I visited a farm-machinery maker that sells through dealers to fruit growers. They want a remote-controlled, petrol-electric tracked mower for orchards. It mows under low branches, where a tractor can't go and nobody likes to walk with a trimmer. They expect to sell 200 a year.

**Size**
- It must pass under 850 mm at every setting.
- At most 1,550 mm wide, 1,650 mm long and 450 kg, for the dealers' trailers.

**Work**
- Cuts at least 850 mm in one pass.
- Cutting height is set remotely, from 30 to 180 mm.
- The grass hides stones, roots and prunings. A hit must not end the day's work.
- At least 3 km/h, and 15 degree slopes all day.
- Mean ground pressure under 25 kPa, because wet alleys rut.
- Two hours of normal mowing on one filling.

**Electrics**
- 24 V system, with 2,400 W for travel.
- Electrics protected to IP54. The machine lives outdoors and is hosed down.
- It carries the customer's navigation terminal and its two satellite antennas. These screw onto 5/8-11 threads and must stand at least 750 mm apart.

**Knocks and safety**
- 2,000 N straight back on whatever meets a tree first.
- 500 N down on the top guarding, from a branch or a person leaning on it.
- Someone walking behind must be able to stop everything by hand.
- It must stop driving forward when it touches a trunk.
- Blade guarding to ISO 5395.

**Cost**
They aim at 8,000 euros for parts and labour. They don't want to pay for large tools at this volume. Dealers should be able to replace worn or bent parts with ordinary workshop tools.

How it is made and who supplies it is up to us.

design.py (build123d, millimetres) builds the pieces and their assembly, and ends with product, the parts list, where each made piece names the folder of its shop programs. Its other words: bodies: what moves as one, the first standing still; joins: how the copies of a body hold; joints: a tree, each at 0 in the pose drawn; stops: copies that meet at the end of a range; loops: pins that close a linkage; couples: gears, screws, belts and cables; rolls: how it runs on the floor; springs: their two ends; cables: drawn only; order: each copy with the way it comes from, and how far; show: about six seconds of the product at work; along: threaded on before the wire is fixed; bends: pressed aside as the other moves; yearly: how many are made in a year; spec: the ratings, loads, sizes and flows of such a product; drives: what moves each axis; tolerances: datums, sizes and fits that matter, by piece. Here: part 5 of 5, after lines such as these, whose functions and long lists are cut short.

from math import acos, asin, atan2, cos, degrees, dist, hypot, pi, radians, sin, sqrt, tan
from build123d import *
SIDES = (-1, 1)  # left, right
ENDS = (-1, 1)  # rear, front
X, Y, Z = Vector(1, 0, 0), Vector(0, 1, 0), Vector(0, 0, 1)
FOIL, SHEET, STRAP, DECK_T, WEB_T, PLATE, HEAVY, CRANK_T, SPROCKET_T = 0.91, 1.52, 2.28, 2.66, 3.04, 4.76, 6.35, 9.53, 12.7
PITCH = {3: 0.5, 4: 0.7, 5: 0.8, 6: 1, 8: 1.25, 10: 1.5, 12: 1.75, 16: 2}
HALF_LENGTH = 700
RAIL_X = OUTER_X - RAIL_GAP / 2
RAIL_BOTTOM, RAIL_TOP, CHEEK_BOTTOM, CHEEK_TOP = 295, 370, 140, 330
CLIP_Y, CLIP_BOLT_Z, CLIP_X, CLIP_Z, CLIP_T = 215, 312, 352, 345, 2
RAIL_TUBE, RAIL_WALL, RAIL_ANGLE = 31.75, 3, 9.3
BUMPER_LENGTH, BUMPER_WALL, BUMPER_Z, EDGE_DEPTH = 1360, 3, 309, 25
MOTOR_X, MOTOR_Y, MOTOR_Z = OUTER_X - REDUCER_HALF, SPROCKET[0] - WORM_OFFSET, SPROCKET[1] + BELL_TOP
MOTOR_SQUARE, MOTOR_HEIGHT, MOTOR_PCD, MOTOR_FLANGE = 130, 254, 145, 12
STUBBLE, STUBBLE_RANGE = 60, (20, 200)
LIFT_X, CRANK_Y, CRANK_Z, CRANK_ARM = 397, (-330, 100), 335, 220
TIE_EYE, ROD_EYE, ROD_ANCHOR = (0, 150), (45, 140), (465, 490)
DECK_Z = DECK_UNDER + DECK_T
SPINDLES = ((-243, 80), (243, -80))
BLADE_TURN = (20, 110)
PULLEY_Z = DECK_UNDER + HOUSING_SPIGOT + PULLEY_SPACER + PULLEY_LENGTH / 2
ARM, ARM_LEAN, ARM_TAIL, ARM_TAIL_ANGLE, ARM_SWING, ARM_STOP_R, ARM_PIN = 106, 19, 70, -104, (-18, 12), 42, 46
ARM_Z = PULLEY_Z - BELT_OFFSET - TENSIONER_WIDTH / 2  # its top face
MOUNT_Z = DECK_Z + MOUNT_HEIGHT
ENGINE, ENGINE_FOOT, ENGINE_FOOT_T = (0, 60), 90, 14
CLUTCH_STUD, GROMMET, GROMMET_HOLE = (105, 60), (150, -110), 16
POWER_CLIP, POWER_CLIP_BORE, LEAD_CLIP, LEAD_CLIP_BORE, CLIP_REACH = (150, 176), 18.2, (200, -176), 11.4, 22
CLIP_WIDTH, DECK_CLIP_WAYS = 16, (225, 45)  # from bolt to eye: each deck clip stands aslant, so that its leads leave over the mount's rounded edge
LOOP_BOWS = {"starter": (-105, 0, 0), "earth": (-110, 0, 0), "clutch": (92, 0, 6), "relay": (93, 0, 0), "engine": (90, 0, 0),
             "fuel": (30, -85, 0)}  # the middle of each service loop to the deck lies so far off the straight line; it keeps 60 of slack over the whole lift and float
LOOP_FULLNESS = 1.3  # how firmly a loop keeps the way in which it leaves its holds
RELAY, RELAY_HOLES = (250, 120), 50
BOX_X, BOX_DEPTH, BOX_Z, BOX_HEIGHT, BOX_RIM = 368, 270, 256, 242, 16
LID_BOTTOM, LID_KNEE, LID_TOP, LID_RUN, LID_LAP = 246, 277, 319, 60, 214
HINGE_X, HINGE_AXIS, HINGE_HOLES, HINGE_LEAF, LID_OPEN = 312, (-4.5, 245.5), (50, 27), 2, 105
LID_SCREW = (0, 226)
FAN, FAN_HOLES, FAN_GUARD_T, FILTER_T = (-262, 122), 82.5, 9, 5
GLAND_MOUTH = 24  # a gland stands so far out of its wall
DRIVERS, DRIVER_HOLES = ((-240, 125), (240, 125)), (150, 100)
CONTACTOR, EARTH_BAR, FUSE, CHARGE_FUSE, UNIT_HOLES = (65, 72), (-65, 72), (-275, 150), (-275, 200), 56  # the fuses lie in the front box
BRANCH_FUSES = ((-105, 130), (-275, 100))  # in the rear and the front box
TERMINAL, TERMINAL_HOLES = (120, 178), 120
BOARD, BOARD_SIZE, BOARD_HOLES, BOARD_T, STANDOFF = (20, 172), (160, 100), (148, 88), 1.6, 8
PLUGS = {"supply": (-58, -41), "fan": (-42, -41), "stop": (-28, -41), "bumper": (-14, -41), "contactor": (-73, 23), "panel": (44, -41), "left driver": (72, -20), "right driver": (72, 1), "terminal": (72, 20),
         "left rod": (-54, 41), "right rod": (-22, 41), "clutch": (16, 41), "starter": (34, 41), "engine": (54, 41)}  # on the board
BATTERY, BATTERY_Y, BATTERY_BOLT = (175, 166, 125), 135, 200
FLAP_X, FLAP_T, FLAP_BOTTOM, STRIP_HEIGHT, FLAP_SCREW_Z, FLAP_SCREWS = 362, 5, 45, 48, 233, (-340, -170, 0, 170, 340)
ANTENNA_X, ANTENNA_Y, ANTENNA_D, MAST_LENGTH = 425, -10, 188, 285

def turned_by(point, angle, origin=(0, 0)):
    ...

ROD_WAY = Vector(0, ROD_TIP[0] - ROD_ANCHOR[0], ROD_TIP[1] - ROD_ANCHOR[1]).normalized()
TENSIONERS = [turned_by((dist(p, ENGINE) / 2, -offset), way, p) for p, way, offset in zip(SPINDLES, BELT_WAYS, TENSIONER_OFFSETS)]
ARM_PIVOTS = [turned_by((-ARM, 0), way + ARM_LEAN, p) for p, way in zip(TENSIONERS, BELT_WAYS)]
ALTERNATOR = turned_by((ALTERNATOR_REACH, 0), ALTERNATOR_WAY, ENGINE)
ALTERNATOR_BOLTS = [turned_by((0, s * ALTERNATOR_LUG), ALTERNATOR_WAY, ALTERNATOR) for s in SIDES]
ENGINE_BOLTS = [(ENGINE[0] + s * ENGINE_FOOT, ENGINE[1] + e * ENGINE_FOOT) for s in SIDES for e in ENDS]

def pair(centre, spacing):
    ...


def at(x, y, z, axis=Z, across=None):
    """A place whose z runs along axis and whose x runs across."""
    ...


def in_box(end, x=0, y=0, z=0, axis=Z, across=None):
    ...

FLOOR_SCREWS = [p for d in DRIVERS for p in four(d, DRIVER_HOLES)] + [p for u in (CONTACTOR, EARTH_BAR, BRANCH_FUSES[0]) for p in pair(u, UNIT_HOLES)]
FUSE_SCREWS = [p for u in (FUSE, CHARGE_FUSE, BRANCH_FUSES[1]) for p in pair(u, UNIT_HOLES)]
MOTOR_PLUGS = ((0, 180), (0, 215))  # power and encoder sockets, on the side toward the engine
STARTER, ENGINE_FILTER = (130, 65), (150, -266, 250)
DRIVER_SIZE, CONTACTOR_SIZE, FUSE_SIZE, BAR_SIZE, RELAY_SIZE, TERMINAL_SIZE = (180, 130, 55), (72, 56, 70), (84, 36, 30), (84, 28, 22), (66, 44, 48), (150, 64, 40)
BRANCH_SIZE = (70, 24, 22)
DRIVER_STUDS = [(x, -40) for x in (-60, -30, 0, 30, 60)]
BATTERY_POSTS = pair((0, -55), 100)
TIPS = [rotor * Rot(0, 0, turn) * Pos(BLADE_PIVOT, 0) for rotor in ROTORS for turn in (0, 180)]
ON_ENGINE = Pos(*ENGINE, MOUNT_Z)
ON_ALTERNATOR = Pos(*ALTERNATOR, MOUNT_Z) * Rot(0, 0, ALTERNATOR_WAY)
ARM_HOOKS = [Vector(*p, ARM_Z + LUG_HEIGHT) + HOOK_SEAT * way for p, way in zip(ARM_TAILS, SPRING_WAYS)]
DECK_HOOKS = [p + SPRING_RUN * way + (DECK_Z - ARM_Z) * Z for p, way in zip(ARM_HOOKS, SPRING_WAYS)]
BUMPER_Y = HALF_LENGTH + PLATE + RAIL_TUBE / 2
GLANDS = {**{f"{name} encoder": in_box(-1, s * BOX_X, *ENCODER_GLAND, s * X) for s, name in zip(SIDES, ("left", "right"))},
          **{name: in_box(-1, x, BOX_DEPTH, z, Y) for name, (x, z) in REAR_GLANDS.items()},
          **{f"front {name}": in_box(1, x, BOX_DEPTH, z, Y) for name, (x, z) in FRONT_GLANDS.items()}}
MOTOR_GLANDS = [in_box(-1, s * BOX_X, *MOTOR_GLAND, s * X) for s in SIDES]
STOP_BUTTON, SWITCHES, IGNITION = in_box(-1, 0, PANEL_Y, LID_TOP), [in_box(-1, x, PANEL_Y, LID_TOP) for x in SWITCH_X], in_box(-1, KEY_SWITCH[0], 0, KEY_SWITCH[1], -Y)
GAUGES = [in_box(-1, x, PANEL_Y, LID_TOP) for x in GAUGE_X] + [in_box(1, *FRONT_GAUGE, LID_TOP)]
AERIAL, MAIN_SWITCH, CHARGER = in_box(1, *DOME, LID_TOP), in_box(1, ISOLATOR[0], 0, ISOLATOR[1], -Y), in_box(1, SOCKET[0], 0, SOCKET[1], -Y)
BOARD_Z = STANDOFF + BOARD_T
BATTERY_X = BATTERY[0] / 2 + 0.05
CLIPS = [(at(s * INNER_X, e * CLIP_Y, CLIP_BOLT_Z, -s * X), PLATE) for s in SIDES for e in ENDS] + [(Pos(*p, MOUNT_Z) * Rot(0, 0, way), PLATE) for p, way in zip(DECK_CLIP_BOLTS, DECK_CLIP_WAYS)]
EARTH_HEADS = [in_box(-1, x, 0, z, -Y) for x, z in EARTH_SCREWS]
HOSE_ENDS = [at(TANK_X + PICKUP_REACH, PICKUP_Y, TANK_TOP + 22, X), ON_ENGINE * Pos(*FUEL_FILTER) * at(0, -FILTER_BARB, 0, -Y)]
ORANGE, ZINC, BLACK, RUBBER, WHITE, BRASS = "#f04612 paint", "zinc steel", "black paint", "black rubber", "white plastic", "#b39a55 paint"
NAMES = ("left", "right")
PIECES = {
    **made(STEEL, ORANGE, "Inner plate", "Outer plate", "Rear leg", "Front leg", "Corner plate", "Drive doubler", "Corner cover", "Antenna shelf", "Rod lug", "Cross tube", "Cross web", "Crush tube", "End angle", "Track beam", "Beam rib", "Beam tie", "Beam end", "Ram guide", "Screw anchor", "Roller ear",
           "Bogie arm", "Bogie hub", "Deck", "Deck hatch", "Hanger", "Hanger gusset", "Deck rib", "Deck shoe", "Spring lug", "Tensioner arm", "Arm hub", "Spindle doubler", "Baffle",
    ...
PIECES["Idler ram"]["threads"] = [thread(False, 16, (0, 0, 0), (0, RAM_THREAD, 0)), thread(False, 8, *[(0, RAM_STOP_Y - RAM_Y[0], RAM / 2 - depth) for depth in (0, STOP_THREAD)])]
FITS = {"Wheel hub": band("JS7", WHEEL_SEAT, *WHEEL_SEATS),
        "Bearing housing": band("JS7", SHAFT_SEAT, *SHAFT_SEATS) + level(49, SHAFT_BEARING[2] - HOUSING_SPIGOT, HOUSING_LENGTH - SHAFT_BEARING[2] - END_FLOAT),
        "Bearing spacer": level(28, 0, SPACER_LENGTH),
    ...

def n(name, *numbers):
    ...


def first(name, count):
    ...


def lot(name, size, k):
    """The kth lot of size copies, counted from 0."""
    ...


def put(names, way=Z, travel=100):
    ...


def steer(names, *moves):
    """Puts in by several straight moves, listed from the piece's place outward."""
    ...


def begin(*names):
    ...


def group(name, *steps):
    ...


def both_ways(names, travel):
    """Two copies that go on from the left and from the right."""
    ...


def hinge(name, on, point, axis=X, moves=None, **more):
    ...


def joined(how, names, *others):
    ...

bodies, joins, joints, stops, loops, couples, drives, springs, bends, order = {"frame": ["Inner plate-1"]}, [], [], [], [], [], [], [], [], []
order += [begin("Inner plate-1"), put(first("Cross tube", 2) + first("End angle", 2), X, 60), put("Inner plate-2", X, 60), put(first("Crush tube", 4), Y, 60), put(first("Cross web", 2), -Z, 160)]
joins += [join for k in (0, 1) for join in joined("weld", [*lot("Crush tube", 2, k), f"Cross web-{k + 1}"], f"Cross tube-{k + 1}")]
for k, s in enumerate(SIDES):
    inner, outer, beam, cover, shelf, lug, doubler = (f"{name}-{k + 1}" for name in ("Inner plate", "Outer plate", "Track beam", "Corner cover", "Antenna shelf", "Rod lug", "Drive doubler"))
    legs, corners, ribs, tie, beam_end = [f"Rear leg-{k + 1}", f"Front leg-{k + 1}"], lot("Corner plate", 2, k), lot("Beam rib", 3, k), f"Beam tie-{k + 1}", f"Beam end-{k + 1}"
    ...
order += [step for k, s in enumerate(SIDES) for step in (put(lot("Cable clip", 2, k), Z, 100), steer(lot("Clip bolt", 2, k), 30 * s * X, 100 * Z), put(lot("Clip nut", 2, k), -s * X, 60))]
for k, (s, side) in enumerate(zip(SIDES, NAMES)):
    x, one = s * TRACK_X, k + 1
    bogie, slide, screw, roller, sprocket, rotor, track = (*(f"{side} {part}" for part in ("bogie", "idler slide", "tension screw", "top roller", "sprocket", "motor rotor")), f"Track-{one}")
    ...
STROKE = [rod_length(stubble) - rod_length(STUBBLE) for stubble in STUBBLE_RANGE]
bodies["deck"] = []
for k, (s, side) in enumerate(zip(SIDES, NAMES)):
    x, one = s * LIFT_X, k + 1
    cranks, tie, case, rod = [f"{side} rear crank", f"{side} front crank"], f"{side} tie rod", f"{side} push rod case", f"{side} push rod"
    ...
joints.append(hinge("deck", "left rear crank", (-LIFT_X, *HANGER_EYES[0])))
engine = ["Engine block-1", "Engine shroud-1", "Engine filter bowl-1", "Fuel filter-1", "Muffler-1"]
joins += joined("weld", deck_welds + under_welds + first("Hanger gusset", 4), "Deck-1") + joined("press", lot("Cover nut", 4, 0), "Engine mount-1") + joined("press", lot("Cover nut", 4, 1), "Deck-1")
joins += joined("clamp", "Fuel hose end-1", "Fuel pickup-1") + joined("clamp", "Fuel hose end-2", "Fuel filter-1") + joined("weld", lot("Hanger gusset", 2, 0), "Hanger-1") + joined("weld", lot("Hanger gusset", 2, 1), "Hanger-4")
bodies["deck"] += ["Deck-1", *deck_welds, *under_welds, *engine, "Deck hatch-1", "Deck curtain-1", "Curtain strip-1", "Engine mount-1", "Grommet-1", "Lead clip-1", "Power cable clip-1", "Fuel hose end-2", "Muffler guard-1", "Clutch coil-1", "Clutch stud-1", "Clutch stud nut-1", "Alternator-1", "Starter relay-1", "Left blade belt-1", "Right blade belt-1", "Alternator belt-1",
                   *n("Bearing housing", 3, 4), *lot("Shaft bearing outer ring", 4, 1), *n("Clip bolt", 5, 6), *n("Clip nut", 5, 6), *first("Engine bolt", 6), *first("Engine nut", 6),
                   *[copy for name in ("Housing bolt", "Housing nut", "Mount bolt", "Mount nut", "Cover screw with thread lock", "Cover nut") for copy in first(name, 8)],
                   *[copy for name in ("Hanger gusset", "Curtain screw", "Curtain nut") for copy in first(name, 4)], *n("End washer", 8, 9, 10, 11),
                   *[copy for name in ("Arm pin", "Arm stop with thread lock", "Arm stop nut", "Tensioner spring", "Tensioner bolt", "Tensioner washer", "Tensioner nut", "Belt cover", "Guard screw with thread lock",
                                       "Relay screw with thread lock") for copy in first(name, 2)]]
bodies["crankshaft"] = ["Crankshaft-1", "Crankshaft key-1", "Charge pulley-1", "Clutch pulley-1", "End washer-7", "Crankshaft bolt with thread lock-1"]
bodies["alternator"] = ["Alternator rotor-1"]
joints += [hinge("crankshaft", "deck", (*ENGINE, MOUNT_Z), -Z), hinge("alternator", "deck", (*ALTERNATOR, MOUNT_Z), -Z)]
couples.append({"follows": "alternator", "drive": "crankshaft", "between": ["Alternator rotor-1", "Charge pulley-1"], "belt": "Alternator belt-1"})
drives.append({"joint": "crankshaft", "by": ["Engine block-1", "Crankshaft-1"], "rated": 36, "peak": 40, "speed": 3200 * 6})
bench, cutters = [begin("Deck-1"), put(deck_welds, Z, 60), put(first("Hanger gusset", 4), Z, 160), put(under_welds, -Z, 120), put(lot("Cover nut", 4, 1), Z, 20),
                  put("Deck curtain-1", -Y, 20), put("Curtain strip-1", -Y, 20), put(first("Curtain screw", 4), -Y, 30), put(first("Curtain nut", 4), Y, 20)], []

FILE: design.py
for k, side in enumerate(NAMES):
    one, spindle, tensioner, belt = k + 1, f"{side} spindle", f"{side} tensioner", f"{side.title()} blade belt-1"
    inners, outers, housing, bolts = lot("Shaft bearing inner ring", 2, k + 2), lot("Shaft bearing outer ring", 2, k + 2), f"Bearing housing-{k + 3}", lot("Swing bolt", 2, k)
    bodies[spindle] = [f"Spindle-{one}", f"Spindle pulley-{one}", f"Pulley spacer-{one}", f"Bearing spacer-{k + 3}", f"Key-{k + 5}", f"End washer-{k + 5}", f"End screw with thread lock-{k + 5}", *inners,
                       f"Fixed blade-{one}", f"Blade washer-{one}", f"Blade bolt with thread lock-{one}", *bolts, *lot("Blade bush", 2, k), *lot("Blade nut", 2, k)]
    arm, lever, hub, lug, stop = f"{side} tensioner arm", f"Tensioner arm-{one}", f"Arm hub-{one}", f"Spring lug-{2 * k + 1}", f"Arm stop with thread lock-{one}"
    bushes, washers, spacers, screw = lot("Pivot bush", 2, k + 6), n("End washer", 8 + 2 * k, 9 + 2 * k), ["Tensioner spacer-1"][k:], f"{('Long', 'Short')[k]} idler screw with thread lock-1"
    bodies[arm] = [lever, hub, lug, *bushes, *spacers, screw, f"Tensioner hub-{one}"]
    bodies[tensioner] = [f"Tensioner wheel-{one}"]
    joins += joined("press", outers, housing) + joined("press", inners, f"Spindle-{one}") + joined("weld", [hub, lug], lever) + joined("press", bushes, hub)
    joints += [hinge(spindle, "deck", (*SPINDLES[k], DECK_Z), -Z), hinge(arm, "deck", (*ARM_PIVOTS[k], ARM_Z), Z, range=list(ARM_SWING)), hinge(tensioner, arm, (*TENSIONERS[k], ARM_Z), -Z)]
    stops += [{"joint": arm, "at": end, "between": [lever, stop]} for end in ARM_SWING]
    springs.append({"copy": f"Tensioner spring-{one}", "from": [arm, list(ARM_HOOKS[k])], "to": ["deck", list(DECK_HOOKS[k])]})
    bends.append([belt, f"Tensioner wheel-{one}"])
    couples += [{"follows": spindle, "drive": "crankshaft", "between": [f"Spindle pulley-{one}", "Clutch pulley-1"], "belt": belt},
                {"follows": tensioner, "drive": "crankshaft", "between": [f"Tensioner wheel-{one}", "Clutch pulley-1"], "belt": belt, "crossed": True}]
    for i in (0, 1):
        bodies[f"{side} swinging blade {i + 1}"] = [f"Swinging blade-{2 * k + i + 1}"]
        joints.append(hinge(f"{side} swinging blade {i + 1}", spindle, (TIPS[2 * k + i] * Pos(0, 0, STUBBLE)).position, Z, holds_by="load"))
    order += [group(spindle, begin(f"Spindle-{one}"), put([inners[1], outers[1]], Z, 150), put(f"Bearing spacer-{k + 3}", Z, 150), put(housing, Z, 150), put([inners[0], outers[0]], Z, 100), put(f"Pulley spacer-{one}", Z, 80), put(f"Key-{k + 5}", (*turned_by((1, 0), BLADE_TURN[k]), 0), 70)),
              group(f"{side} cutter", begin(f"Fixed blade-{one}"), put(lot("Swinging blade", 2, k), -Z, 30), put(lot("Blade bush", 2, k), -Z, 30), put(bolts, -Z, 50), put(lot("Blade nut", 2, k), Z, 30)),
              group(arm, begin(lever), put([hub, lug, *spacers], Z, 50), put(f"Arm pin-{one}", Z, 60), *[put(bush, f * Z, 30) for bush, f in zip(bushes, SIDES)], put([f"Tensioner hub-{one}", f"Tensioner wheel-{one}"], Z, 40), put(screw, Z, 70))]
    bench += [put(f"@{spindle}", -Z, 200), put(lot("Housing bolt", 4, k), Z, 110), put(lot("Housing nut", 4, k), -Z, 100), put(f"Spindle pulley-{one}", Z, 100), put(f"End washer-{k + 5}", Z, 30), put(f"End screw with thread lock-{k + 5}", Z, 40),
              put(stop, -Z, 100), put([f"Arm stop nut-{one}", washers[0]], Z, 100), put(f"@{arm}", Z, 100), put(washers[1], Z, 60), put(f"Tensioner bolt-{one}", Z, 110), put(f"Tensioner washer-{one}", -Z, 100),
              put(f"Tensioner nut-{one}", -Z, 100), put(f"Tensioner spring-{one}", Z, 100)]
    cutters += [put(f"@{side} cutter", -Z, 80), put(f"Blade washer-{one}", -Z, 60), put(f"Blade bolt with thread lock-{one}", -Z, 80)]
order += [group("power unit", begin("Engine mount-1"), *[put(n("Cover nut", 1 + i, 3 + i), -e * Y, 20) for i, e in enumerate(ENDS)], put(["Grommet-1", "Lead clip-1", "Power cable clip-1"], Z, 20),
                put(n("Clip bolt", 5, 6), Z, 30), put(n("Clip nut", 5, 6), -Z, 140), put("Clutch stud-1", Z, 70), put("Clutch stud nut-1", -Z, 140), put("Starter relay-1", Z, 40), put(first("Relay screw with thread lock", 2), -Z, 140),
                put([*engine, "Crankshaft-1"], Z, 200), put("Fuel hose end-2", -Y, 40), *[steer(lot("Engine bolt", 2, k), 31 * Z, 300 * s * X) for k, s in enumerate(SIDES)],
                steer(["Alternator-1", "Alternator rotor-1"], 35 * Z, -200 * X), put("Engine bolt-5", Z, 100), steer("Engine bolt-6", 31 * Z, -150 * Y), put(first("Engine nut", 6), -Z, 140),
                put("Crankshaft key-1", X, 20), put("Charge pulley-1", -Z, 140), {"put": ["Alternator belt-1"], "in_place": "wound"}, put(["Clutch pulley-1", "Clutch coil-1"], -Z, 140), put("End washer-7", -Z, 50),
                put("Crankshaft bolt with thread lock-1", -Z, 60), put("Muffler guard-1", Z, 150), put(first("Guard screw with thread lock", 2), Z, 80)),
          group("deck", *bench, put("@power unit", Z, 200), *[steer(lot("Mount bolt", 4, k), 30 * Z, 250 * e * Y) for k, e in enumerate(ENDS)], put(first("Mount nut", 8), -Z, 100), {"put": ["Left blade belt-1", "Right blade belt-1"], "in_place": "wound"},
                *both_ways(first("Belt cover", 2), 45), *[put(n("Cover screw with thread lock", 1 + i, 3 + i), e * Y, 20) for i, e in enumerate(ENDS)],
                put("Deck hatch-1", -Z, 100), put(lot("Cover screw with thread lock", 4, 1), -Z, 100)),
          put("@deck", -Z, 650), *[steer(lot("Clevis pin", 2, 3 * k), -45 * s * X, 500 * Z) for k, s in enumerate(SIDES)], put(n("Pin clip", 1, 2, 7, 8), Z, 150)]

# Boxes. Each lid turns on two friction hinges once its thumb screw is out.
LID_FITTINGS = (["Emergency stop button-1", *first("Panel switch", 4), *n("Gauge", 1, 2)], ["Dome aerial-1", "Gauge-3"])
LID_NUTS = (first("Switch nut", 5) + n("Gauge nut", 1, 2), ["Switch nut-7", "Gauge nut-3"])
GLAND_ROWS = ([(range(3, 7), 20), (range(7, 12), -20)], [(range(12, 17), 0)])  # numbers, and how far their nuts come in aslant, to pass the rim
WALL_FITTINGS = ([step for k, s in enumerate(SIDES) for step in (put([f"Cable gland-{k + 1}", f"Motor gland-{k + 1}"], s * X, 30), put([f"Gland nut-{k + 1}", f"Motor gland nut-{k + 1}"], -s * X, 20))],
                 [put("Vent hood-3", -Y, 30), put("Vent mat-3", Y, 20)])
CONTENTS = ([put(first("Standoff", 6), -Z, 20), put("Key switch-1", -Y, 50), put("Switch nut-6", Y, 50), put("Nameplate-1", -Y, 20),
             put(first("Nameplate screw", 2) + first("Earth screw", 2), -Y, 20), put(first("Nameplate nut", 2) + first("Earth nut", 2), Y, 20), put(["Fan guard-1", "Filter mat-1"], -Y, 20), put("Fan-1", Y, 40), put(first("Fan screw", 4), -Y, 50), put(first("Fan nut", 4), Y, 30),
             put(["Contactor-1", "Negative bus bar-1", "Branch fuse-1", "Controller board-1"], Z, 280), put(first("Servo driver", 2), Z, 280), put(first("Unit screw with thread lock", len(FLOOR_SCREWS)), -Z, 20),
             put(first("Board screw", 6), Z, 260), steer("Navigation terminal-1", -20 * Y, 120 * Z), put(n("Unit screw with thread lock", len(FLOOR_SCREWS) + 1, len(FLOOR_SCREWS) + 2), Y, 20)],
            [put("Battery tray-1", Z, 280), put(["Main fuse-1", "Charge fuse-1", "Branch fuse-2"], Z, 280), put(first("Fuse screw with thread lock", len(FUSE_SCREWS)), -Z, 20), put("Battery-1", Z, 280), put("Battery-2", Z, 280), group("strap", begin("Battery strap-1"), put(first("Battery pad", 2), -Z, 140)), put("@strap", Z, 280), put(first("Strap bolt", 2), Z, 280), put(first("Strap nut", 2), -Z, 25),
             put(["Battery isolator-1", "Charging socket-1"], Y, 60), steer(["Gauge nut-4", "Switch nut-8"], -60 * Y, 200 * Z)])
for k, (e, end) in enumerate(zip(ENDS, ("rear", "front"))):
    wall, floor, shell, one = f"{end.title()} box wall-1", f"{end.title()} box floor-1", f"{end.title()} lid-1", k + 1
    cover, catch, ends, rail, hood, mat = f"{end} lid", f"{end} lid screw", [f"Lid end-{one}", f"Opposite lid end-{one}"], f"Lid rail-{one}", f"Vent hood-{one}", f"Vent mat-{one}"
    low_screws, high_screws, high_nuts, doublers = lot("Hinge screw", 4, 2 * k), lot("Hinge screw", 4, 2 * k + 1), lot("Hinge nut", 4, k), lot("Hinge doubler", 2, k)
    bodies[cover] = [shell, *ends, rail, hood, mat, *lot("Hinge wing", 2, k), *high_screws, *high_nuts, *LID_FITTINGS[k], *LID_NUTS[k]]
    bodies[catch] = [f"Lid screw-{one}"]
    joins += joined("weld", [floor, *doublers], wall) + joined("weld", [*ends, rail, hood], shell) + joined("glue", mat, shell) + joined("glue", f"Lid gasket-{one}", wall, floor) + joined("press", f"Lid nut-{one}", floor)
    for i, doubler in enumerate(doublers, 2 * k):
        joins += joined("press", lot("Doubler nut", 2, i), doubler)
        order.append(group(doubler.lower(), begin(doubler), put(lot("Doubler nut", 2, i), -e * Y, 10)))
    joints += [{"name": catch, "type": "screw", "on": "frame", "moves": catch, "at": list(in_box(e, LID_SCREW[0], BOX_DEPTH, LID_SCREW[1]).position), "axis": list(-e * Y), "pitch": PITCH[6], "range": [0, 360 * 26], "comes_out": True},
               hinge(cover, "frame", in_box(e, 0, *HINGE_AXIS).position, -e * X, range=[0, LID_OPEN], after={catch: 360 * 26}, holds_by=[f"Hinge base-{2 * k + 1}", f"Hinge wing-{2 * k + 1}"])]
    stops += [{"joint": cover, "at": 0, "between": [shell, f"Lid gasket-{one}"]}, {"joint": cover, "at": LID_OPEN, "between": [f"Hinge wing-{2 * k + 1}", f"Hinge base-{2 * k + 1}"]}]
    order += [group(f"{end} box", begin(floor), put(wall, e * Y, 300), *[steer(f"@{name.lower()}", -40 * e * Y, 30 * e * s * X, 80 * Z) for name, s in zip(doublers, SIDES)], *WALL_FITTINGS[k],
                    put(lot("Drain valve", 2, k), Z, 20), put(f"Lid nut-{one}", e * Y, 20),
                    *[step for row, lean in GLAND_ROWS[k] for step in (put(n("Cable gland", *row), -e * Y, 30), steer(n("Gland nut", *row), 40 * e * Y, 200 * Z + lean * X))], *CONTENTS[k], put(f"Lid gasket-{one}", Z, 20)),
              put(f"@{end} box", Z, 400), steer(lot("Floor bolt", 2, k), 25 * Z, (10 * Y, -60 * Y)[k], 300 * Z), put(lot("Floor nut", 2, k), -Z, 60), put(lot("Wall bolt", 2, k), -e * Y, 70), steer(lot("Wall nut", 2, k), 55 * e * Y, 300 * Z),
              group(cover, begin(shell), *both_ways(ends[::-e], 30), put(rail, -Z, 50), put(hood, -e * Y, 30), put(mat, e * Y, 30), put(LID_FITTINGS[k], Z, 60), put(LID_NUTS[k], -Z, 120), *[put([f"Hinge base-{2 * k + i}", f"Hinge wing-{2 * k + i}"], e * Y, 20) for i in (1, 2)], put(high_screws, e * Y, 20), put(high_nuts, -e * Y, 20)),
              put(f"@{cover}", Z, 100), put(low_screws, e * Y, 20), put(f"Lid screw-{one}", -e * Y, 15),
              put(f"Flap-{one}", e * Y, 30), put(f"Flap strip-{one}", e * Y, 30), put(lot("Flap screw with thread lock", len(FLAP_SCREWS), k), e * Y, 30)]
joins += joined("press", first("Standoff", 6), "Rear box floor-1") + joined("glue", "Nameplate-1", "Rear box wall-1") + joined("glue", first("Battery pad", 2), "Battery strap-1") + joined("weld", "Vent hood-3", "Front box floor-1") + joined("glue", "Vent mat-3", "Front box floor-1")

# Tank, antennas, cage and bumper
posts = ["Opposite cage post-1", "Cage post-1", "Cage post-2", "Opposite cage post-2"]
joins += joined("weld", [*first("Tank end", 2), *first("Tank saddle", 2), "Filler neck-1", "Fuel pickup-1"], "Tank shell-1") + joined("weld", first("Tank saddle", 2), "Tank foot-1")
joins += joined("weld", first("Cage rail", 2), *first("Cage arch", 2)) + joined("weld", first("Bumper bracket", 2), "Bumper-1") + joined("press", first("Bumper plug", 2), "Bumper-1") + joined("glue", "Safety edge-1", "Bumper-1")
for i, post in enumerate(posts):
    joins += joined("weld", [post, f"Cage arch-{i // 2 + 1}"], f"Cage knee-{i + 1}") + joined("weld", [post, f"Cage tab-{i + 1}"], f"Cage foot-{i + 1}") + joined("press", f"Foot plug-{i + 1}", f"Cage foot-{i + 1}")
order += [group("tank", begin("Tank shell-1"), *[put(name, e * Y, 30) for name, e in zip(first("Tank end", 2), ENDS)], put(["Filler neck-1", "Fuel pickup-1"], Z, 220), put(first("Tank saddle", 2), -Z, 100), put("Tank foot-1", X, 10), put("Filler cap-1", Z, 30), put("Fuel hose end-1", X, 40)),
          put("@tank", Z, 400), put(first("Tank bolt", 3), -X, 22), steer(first("Tank nut", 3), 60 * X, 400 * Z),
          put(first("Antenna mast", 2), Z, 300), steer(first("Mast screw with thread lock", 2), -30 * Z, -70 * Y, 400 * Z), *[put([f"Antenna base-{i}", f"Antenna dome-{i}"], Z, 40) for i in (1, 2)],
          group("cage", begin("Cage arch-1"), put(first("Cage rail", 2), X, 40), put("Cage arch-2", X, 40), put(first("Cage knee", 4), -Z, 60), put(posts, -Z, 60), put(first("Cage foot", 4), -Z, 60), put(first("Cage tab", 4), -Z, 40), *both_ways([n("Foot plug", 3, 4), n("Foot plug", 1, 2)], 20)),
          put("@cage", Z, 500), put(first("Cage shim", 8), -Z, 140), put(lot("Corner bolt", 4, 0), -Y, 40), steer(lot("Corner nut", 4, 0), 25 * Y, -200 * Z),
          group("bumper", begin("Bumper-1"), put(first("Bumper bracket", 2), -Y, 20), *both_ways(first("Bumper plug", 2), 20), put("Safety edge-1", Y, 20)),
          put("@bumper", Y, 60), put(lot("Corner bolt", 4, 1), Y, 70), steer(lot("Corner nut", 4, 1), -25 * Y, -200 * Z), *cutters]


# ---------------------------------------------------------------- wiring


def lead(d, finish, *stretches, bend=3.8):
    """A cable from stretches (body, corner, corner, ...). Each lies fast on its body, with round corners; between two stretches the cable hangs free."""
    through, radius = [], bend * d
    for body, *corners in stretches:
        points = [Vector(c) for c in corners]
        ways = [(b - a).normalized() for a, b in zip(points, points[1:])]
        marks = [(points[0], ways[0])]
        for corner, before, after in zip(points[1:], ways, ways[1:]):
            back = radius * tan(radians(before.get_angle(after)) / 2)
            marks += [(corner - before * back, before), (corner + after * back, after)]
        marks.append((points[-1], ways[-1]))
        through += [[body, list(p), list(way)] for k, (p, way) in enumerate(marks) if k == 0 or (p - marks[k - 1][0]).length > 1]
    return {"d": d, "finish": finish, "through": through}


def spot(end, x, y, z):
    return in_box(end, x, y, z).position


def rise(point, z):
    """From a terminal straight to that height."""
    return [point, Vector(point.X, point.Y, z)]


def stud(end, centre, offset, size):
    return spot(end, centre[0] + offset[0], centre[1] + offset[1], SHEET + size[2] + 10)


def plug(name, z):
    return rise(spot(-1, BOARD[0] + PLUGS[name][0], BOARD[1] + PLUGS[name][1], BOARD_Z), z)


def gland(name, inside, outside, shift=(0, 0)):
    """The straight run through a gland, from within its box."""
    return [(GLANDS[name] * Pos(*shift, z)).position for z in (-inside, outside)]


def trunk(side, way_out, lane, to_y):
    """From a rear gland across to the side member, clear of the muffler at every height of cut, and forward through the clips."""
    x, z = side * CLIP_X + lane[0], CLIP_Z + lane[1]
    return [*way_out, Vector(x, -CLIP_Y - 70, z), Vector(x, to_y, z)]


def lid_loop(end, fitting, depth, inset, way, anchor):
    """From a fitting along the lid toward its hinge, then in a hanging loop along the hinge, which leaves slack for the open lid."""
    tip, name = (fitting * Pos(0, 0, -depth)).position, ("rear lid", "front lid")[end > 0]
    low, y, far = BOX_Z + LID_BOTTOM + 3, end * (HALF_LENGTH - inset), tip.X + way * 240
    return (name, *rise(tip, low), *rise(Vector(tip.X, y, low), low - 26)), ("frame", *rise(Vector(far, y, low - 46), low - 20), Vector(far, y - end * 60, low - 20), *anchor)


def deck_clip(place, bore, lane, beyond):
    """The straight run through a clip on the engine mount, from the mouth that faces the service loop."""
    return [(place * Pos(CLIP_REACH + lane[0], y, bore / 2 + 1.5 + lane[1])).position for y in (CLIP_WIDTH / 2, -beyond)]


def service_loop(start, leaving, end, arriving, bow):
    """The points of a loop that hangs free from a hold on the frame to one on the deck. Nothing ties them: each only bears the name of the nearer hold's body."""
    curve = Edge.make_spline([start, (start + end) / 2 + bow, end], tangents=[way.normalized() * LOOP_FULLNESS for way in (leaving, arriving)], scale=False)
    return [[body, list(curve.position_at(k / 6)), list(curve.tangent_at(k / 6))] for body, sixths in (("frame", (1, 2)), ("deck", (4, 5))) for k in sixths]


def to_deck(d, finish, on_frame, bow, on_deck):
    """A cable or hose from its corners on the frame, through a service loop, to its corners on the deck."""
    before, after = (lead(d, finish, stretch)["through"] for stretch in (("frame", *on_frame), ("deck", *on_deck)))
    loop = service_loop(on_frame[-1], on_frame[-1] - on_frame[-2], on_deck[0], on_deck[1] - on_deck[0], bow)
    return {"d": d, "finish": finish, "through": before + loop + after}


RED, GREY = "#c01818 rubber", "dark grey rubber"
POSTS = [spot(1, s * BATTERY_X + x, BATTERY_Y + y, 2 * SHEET + BATTERY[2] + 6) for s in SIDES for x, y in BATTERY_POSTS]  # plus, link, link, minus
FUSE_IN, FUSE_OUT, CHARGE_IN, CHARGE_OUT = (stud(1, fuse, p, FUSE_SIZE) for fuse in (FUSE, CHARGE_FUSE) for p in pair((0, 0), 50))
SWITCH_IN, SWITCH_OUT = ((MAIN_SWITCH * Pos(x, 0, -50)).position for x in (12, -12))
CONTACT_OUT, CONTACT_IN = (stud(-1, CONTACTOR, p, CONTACTOR_SIZE) for p in pair((0, 0), 36))
EARTHS = [stud(-1, EARTH_BAR, (x, 0), BAR_SIZE) for x in (-28, 0, 28)]
SOCKETS = [(in_box(-1, TERMINAL[0] + x, BOX_DEPTH - SHEET - TERMINAL_SIZE[2] - 10, TERMINAL[1])).position for x in (-50, -17, 17, 50)]
RELAY_OUT, RELAY_IN = (Vector(x, y, MOUNT_Z + RELAY_SIZE[2] + 10) for x, y in pair(RELAY, 30))
KEY_IN, KEY_OUT = ((IGNITION * Pos(x, 0, -40)).position for x in (5, -5))
EARTH_BOLT, *BONDS = (Vector(x + side * 7, y, MOUNT_Z + ENGINE_FOOT_T + 5) for (x, y), side in ((ENGINE_BOLTS[2], 1), (ALTERNATOR_BOLTS[1], 1), (ENGINE_BOLTS[0], -1)))
STARTER_STUD = (ON_ENGINE * Pos(STARTER[0] + 38, STARTER[1], 110)).position
ALTERNATOR_STUD = (ON_ALTERNATOR * Pos(0, 0, 154)).position
ENGINE_PLUG = (ON_ENGINE * Pos(60, -262, 90)).position

BRANCHES = [[stud(e, centre, p, BRANCH_SIZE) for p in pair((0, 0), 30)[::-1]] for e, centre in zip(ENDS, BRANCH_FUSES)]  # in, out
CLUTCH_LEAD = Vector(ENGINE[0], ENGINE[1] - 75, PULLEY_Z + 44)
LEAD_HOLD, POWER_HOLD = (CLIPS[4][0], LEAD_CLIP_BORE), (CLIPS[5][0], POWER_CLIP_BORE)
HOSE_STUBS = [[(end * Pos(0, 0, z)).position for z in (0, 5)] for end in HOSE_ENDS]  # the hose leaves each tube straight

# Rails
#   24 V battery: two 12 V 26 Ah batteries in series. The 28 V 110 A alternator and the starter hang on them through the 150 A fuse, ahead of the isolator,
#     so that the isolator and the main fuse make all else dead and stop the engine, and the alternator never loses its battery.
#   24 V main: battery rail through the 300 A isolator and the 250 A fuse, 35 mm2 cable; each driver's limit lets 150 A pass for 3 s.
#   24 V charge: main rail through the front 15 A fuse, to the charging socket and the charge gauge.
#   24 V drives: main rail through the 300 A contactor, 2 x 70 A rated and 150 A peak, 16 mm2 to each servo driver; return over the bus bar.
#   24 V control: main rail through the rear 15 A fuse, the key switch and the board's 10 A fuse; fan, gauges, navigation terminal, driver logic.
#   24 V safe: control rail through the 16 A relays K1 and K2 in series, each on its own contact of the stop button; the controller checks that both open.
#     Either one drops the contactor, the drivers' enable, push rods, blade clutch, starter and ignition; the motors' spring brakes and the blade brake then close.
#   5 V, 1 A: converter on the board; controller, CAN transceiver, push rod potentiometers.
# Loads and inputs
#   Track motors and their brakes: a servo driver each, 3 x 16 + 2 x 0.75 mm2 cable for 125 C; encoders: the same drivers, 7 mm cable; drivers: CAN and enables from J7 and J8.
#   Push rods, 2 A each, and their potentiometers: bridges U4 and U5, J10 and J11.
#   Blade clutch, 2.1 A: Q2, J12. Starter relay: Q3, J13. Ignition relay and speed sensor: Q4, J14. Contactor coil: Q1, J5.
#   Stop button, four cores: J3. Safety edge: J4; it takes away the drivers' forward enable and the clutch, so the mower can still back off.
#   Fan: J2. Panel switches and gauges: J6. Navigation terminal: J9; its antennas and aerial: coax.
cables = [
    lead(10.5, RED, ("frame", *rise(POSTS[1], 432), *rise(POSTS[2], 432)[::-1]), bend=3.4),
    lead(10.5, RED, ("frame", *rise(POSTS[0], 465), Vector(SWITCH_IN.X, 545, 465), SWITCH_IN - 50 * Y, SWITCH_IN), bend=3.4),
    lead(10.5, RED, ("frame", SWITCH_OUT, Vector(SWITCH_OUT.X, FUSE_IN.Y, SWITCH_OUT.Z), FUSE_IN + 30 * Z, FUSE_IN), bend=3.4),
    lead(10.5, RED, ("frame", *rise(CONTACT_IN, 385), *trunk(1, gland("plus", 85, 60), (6, -5.5), 300), *gland("front plus", 60, 55)[::-1], *rise(FUSE_OUT, 406)[::-1]), bend=3.4),
    lead(10.5, RUBBER, ("frame", *rise(EARTHS[1], 360), *trunk(1, gland("minus", 70, 55), (-6, -5.5), 275), *gland("front minus", 60, 75)[::-1], *rise(POSTS[3], 445)[::-1]), bend=3.4),
    lead(9, RED, ("frame", *rise(POSTS[0], 432), *rise(CHARGE_IN, 432)[::-1])),
    to_deck(9, RED, [*rise(CHARGE_OUT, 370), *gland("front starter", 45, GLAND_MOUTH)], LOOP_BOWS["starter"], [*deck_clip(*POWER_HOLD, (4.5, 0), 30), RELAY_IN + (0, 56, -5), RELAY_IN + (0, 6, -5)]),
    to_deck(9, RUBBER, [*rise(POSTS[3], 432), *gland("front earth", 50, GLAND_MOUTH)], LOOP_BOWS["earth"], [*deck_clip(*POWER_HOLD, (-4.5, 0), 75), Vector(200, EARTH_BOLT.Y, EARTH_BOLT.Z), EARTH_BOLT]),
    lead(9, RED, ("deck", *rise(RELAY_OUT, STARTER_STUD.Z), STARTER_STUD)),
    lead(9, RED, ("deck", *rise(RELAY_IN, 380), Vector(190, 205, 380), Vector(-200, 205, 380), Vector(ALTERNATOR[0], 40, 385), Vector(ALTERNATOR[0], 40, 470), *rise(ALTERNATOR_STUD, 470)[::-1])),
    lead(9, RUBBER, ("deck", BONDS[0], Vector(-130, BONDS[0].Y, BONDS[0].Z), Vector(-130, BONDS[1].Y, BONDS[1].Z), BONDS[1]), bend=3.2),  # the alternator's return to the engine
    *[lead(4, RUBBER, ("frame", *rise(EARTHS[0], z), *[(head * Pos(0, 0, -depth)).position for depth in (40, 12)])) for head, z in zip(EARTH_HEADS, (345, 430))],  # bonds of box and frame
    lead(4, RED, ("frame", *rise(FUSE_OUT, 325), *rise(BRANCHES[1][0], 325)[::-1])),
    *[lead(4, colour, ("frame", (CHARGER * Pos(x, 0, -35)).position, (CHARGER * Pos(x, 0, -60)).position, *rise(post, z)[::-1])) for colour, x, post, z in ((RED, -5, BRANCHES[1][1], 340), (RUBBER, 5, POSTS[3], 420))],
    lead(4, RED, ("frame", *rise(CONTACT_IN, 365), *rise(BRANCHES[0][0], 365)[::-1])),
    lead(4, RED, ("frame", *rise(BRANCHES[0][1], 405), KEY_IN + (-60, 40, 20), KEY_IN + 30 * Y, KEY_IN)),
    lead(4, RED, ("frame", KEY_OUT, KEY_OUT + 75 * Y, *plug("supply", 400)[::-1])),
    lead(4, RUBBER, ("frame", *rise(EARTHS[2], 315), *plug("supply", 315)[::-1])),
    lead(4, GREY, ("frame", *plug("contactor", 300), spot(-1, CONTACTOR[0], CONTACTOR[1] + 50, 44), spot(-1, CONTACTOR[0], CONTACTOR[1] + CONTACTOR_SIZE[1] / 2, 44))),
    lead(4, GREY, ("frame", *plug("fan", 395), spot(-1, FAN[0] + 30, 60, FAN[1] + 35), spot(-1, FAN[0] + 30, SHEET + 25, FAN[1] + 35))),
    lead(5, GREY, ("frame", *plug("terminal", 350), SOCKETS[0] - 40 * Y, SOCKETS[0])),
    lead(5, GREY, *lid_loop(-1, STOP_BUTTON, 45, 60, -1, plug("stop", 380)[::-1])),
    lead(6, GREY, *lid_loop(-1, GAUGES[1], 40, 52, -1, plug("panel", 380)[::-1])),
    *[lead(4, GREY, ("rear lid", *rise(a, 512), *rise(b, 512)[::-1])) for row in [[(p * Pos(0, 0, -40)).position for p in (*SWITCHES[:2], *GAUGES[:2], *SWITCHES[2:])]] for a, b in zip(row, row[1:])],
    lead(3, RUBBER, *lid_loop(1, GAUGES[2] * Pos(10, 0), 40, 60, 1, rise(POSTS[3], 440)[::-1])),
    lead(3, RED, *lid_loop(1, GAUGES[2] * Pos(-10, 0), 40, 55, 1, rise(BRANCHES[1][1], 470)[::-1])),
    lead(6, RUBBER, *lid_loop(1, AERIAL, 20, 46, -1, [*gland("front aerial", 70, 70), *trunk(-1, gland("aerial", 95, 50), (5, -7), 320)[::-1], SOCKETS[1] - 45 * Y, SOCKETS[1]])),
    lead(6, RUBBER, ("frame", *plug("bumper", 345), *trunk(-1, gland("bumper", 70, 50), (-5, -7), 340), Vector(-CLIP_X, 375, 388), Vector(-RAIL_X - 20, 375, 388), Vector(-RAIL_X - 20, 470, 350),
                     *rise(Vector(-RAIL_X - 20, BUMPER_Y + RAIL_TUBE / 2 + 8, BUMPER_Z + RAIL_TUBE / 2 - 3), 350)[::-1])),
    # These three share a gland with a three-hole insert.
    to_deck(5, RUBBER, [*plug("clutch", 320), *gland("deck", 55, GLAND_MOUTH, (0, -3.2))], LOOP_BOWS["clutch"], [*deck_clip(*LEAD_HOLD, (0, 3), 15), *rise(Vector(*GROMMET, MOUNT_Z + 42), CLUTCH_LEAD.Z), CLUTCH_LEAD - 35 * Y, CLUTCH_LEAD]),
    to_deck(5, RUBBER, [*plug("starter", 330), *gland("deck", 55, GLAND_MOUTH, (3, 1.9))], LOOP_BOWS["relay"], [*deck_clip(*LEAD_HOLD, (-2.6, -1.5), 22), *[Vector(RELAY[0], y, MOUNT_Z + 20) for y in (40, RELAY[1] - RELAY_SIZE[1] / 2)]]),
    to_deck(5, RUBBER, [*plug("engine", 340), *gland("deck", 55, GLAND_MOUTH, (-3, 1.9))], LOOP_BOWS["engine"], [*deck_clip(*LEAD_HOLD, (2.6, -1.5), 28), ENGINE_PLUG + 70 * X, ENGINE_PLUG]),
    to_deck(12, "black rubber NBR", HOSE_STUBS[0], LOOP_BOWS["fuel"], HOSE_STUBS[1][::-1]),  # fuel hose
]
for k, (s, side) in enumerate(zip(SIDES, NAMES)):
    minus, plus, can, phases, encoder = (stud(-1, DRIVERS[k], p, DRIVER_SIZE) for p in DRIVER_STUDS[::s])
    power, feedback = (Vector(s * MOTOR_X, MOTOR_Y + MOTOR_SQUARE / 2 + 18, MOTOR_Z + z) for _, z in MOTOR_PLUGS)
    socket = (at(s * LIFT_X, *ROD_ANCHOR, ROD_WAY) * Pos(-s * 23, 23, 55)).position
    coax = Vector(s * (ANTENNA_X - 45), ANTENNA_Y, RAIL_TOP + MAST_LENGTH + 8)
    out, way = (MOTOR_GLANDS[k] * Pos(0, 0, 83)).position, gland(f"{side} encoder", 68, 40)
    cables += [lead(18, RUBBER, ("frame", *rise(phases, out.Z), Vector(phases.X, out.Y, out.Z), out, out + (0, 82, 46), power + 100 * Y, power), bend=3.2),
               lead(7, RUBBER, ("frame", *rise(encoder, way[0].Z), *way, Vector(way[1].X, -440, feedback.Z), Vector(feedback.X, -425, feedback.Z), Vector(feedback.X, -460, feedback.Z), feedback)),
               lead(8, RED, ("frame", *rise(CONTACT_OUT, 372 + 12 * k), *rise(plus, 372 + 12 * k)[::-1])),
               lead(8, RUBBER, ("frame", *rise(EARTHS[2 * k], 358 + 40 * k), *rise(minus, 358 + 40 * k)[::-1])),
               lead(6, GREY, ("frame", *plug(f"{side} driver", 412), *rise(can, 412)[::-1])),
               lead(7, RUBBER, ("frame", *plug(f"{side} rod", 335), *trunk(s, gland(f"{side} rod", 50, 50), (s * 5, 5), 250), Vector(s * 335, 310, 400), Vector(s * 335, 350, 440)), (f"{side} push rod case", socket - s * 15 * X, socket)),
               lead(6, RUBBER, ("frame", SOCKETS[2 + k], SOCKETS[2 + k] - 55 * Y, *trunk(s, gland(f"{side} antenna", 105, 45), (-s * 5, 5), ANTENNA_Y), Vector(s * (CLIP_X + 5), ANTENNA_Y, 530), *rise(coax, 590)[::-1]))]
product = {
    "name": "Tracked orchard mower robot, petrol-electric, outdoor",
    "yearly": 200,
    "pieces": PIECES,
    "bodies": bodies,
    "joins": joins,
    "joints": joints,
    "stops": stops,
    "loops": loops,
    "couples": couples,
    "drives": drives,
    "springs": springs,
    "bends": bends,
    "rolls": {"along": [0, 1, 0], "wheels": [["left sprocket", "Sprocket-1"], ["right sprocket", "Sprocket-2"]]},
    "cables": cables,
    "tolerances": {name: {"general": "ISO 2768-mK", "features": features} for name, features in FITS.items()},
    "order": order,
    "show": [{"move": {"left push rod": STROKE[1]}, "seconds": 1.5},
             {"move": {"left push rod": STROKE[0], "crankshaft": 720}, "seconds": 1.5},
             {"move": {"roll": 900, "crankshaft": 3600}, "seconds": 3, "steady": True}],
    "spec": {"size": [1376, 1475, 830], "grams": 400000, "volts": 24, "watts": 2400, "ip": 54,
             "mates": [["Antenna mast-1", "5/8-11"]],
             "loads": [{"on": "Bumper-1", "newtons": 2000, "way": list(-Y)}, {"on": "Cage rail-1", "newtons": 500, "way": list(-Z)},
                       {"joint": "left sprocket", "newton_metres": 230}, {"joint": "left spindle", "newton_metres": 25}]},
}
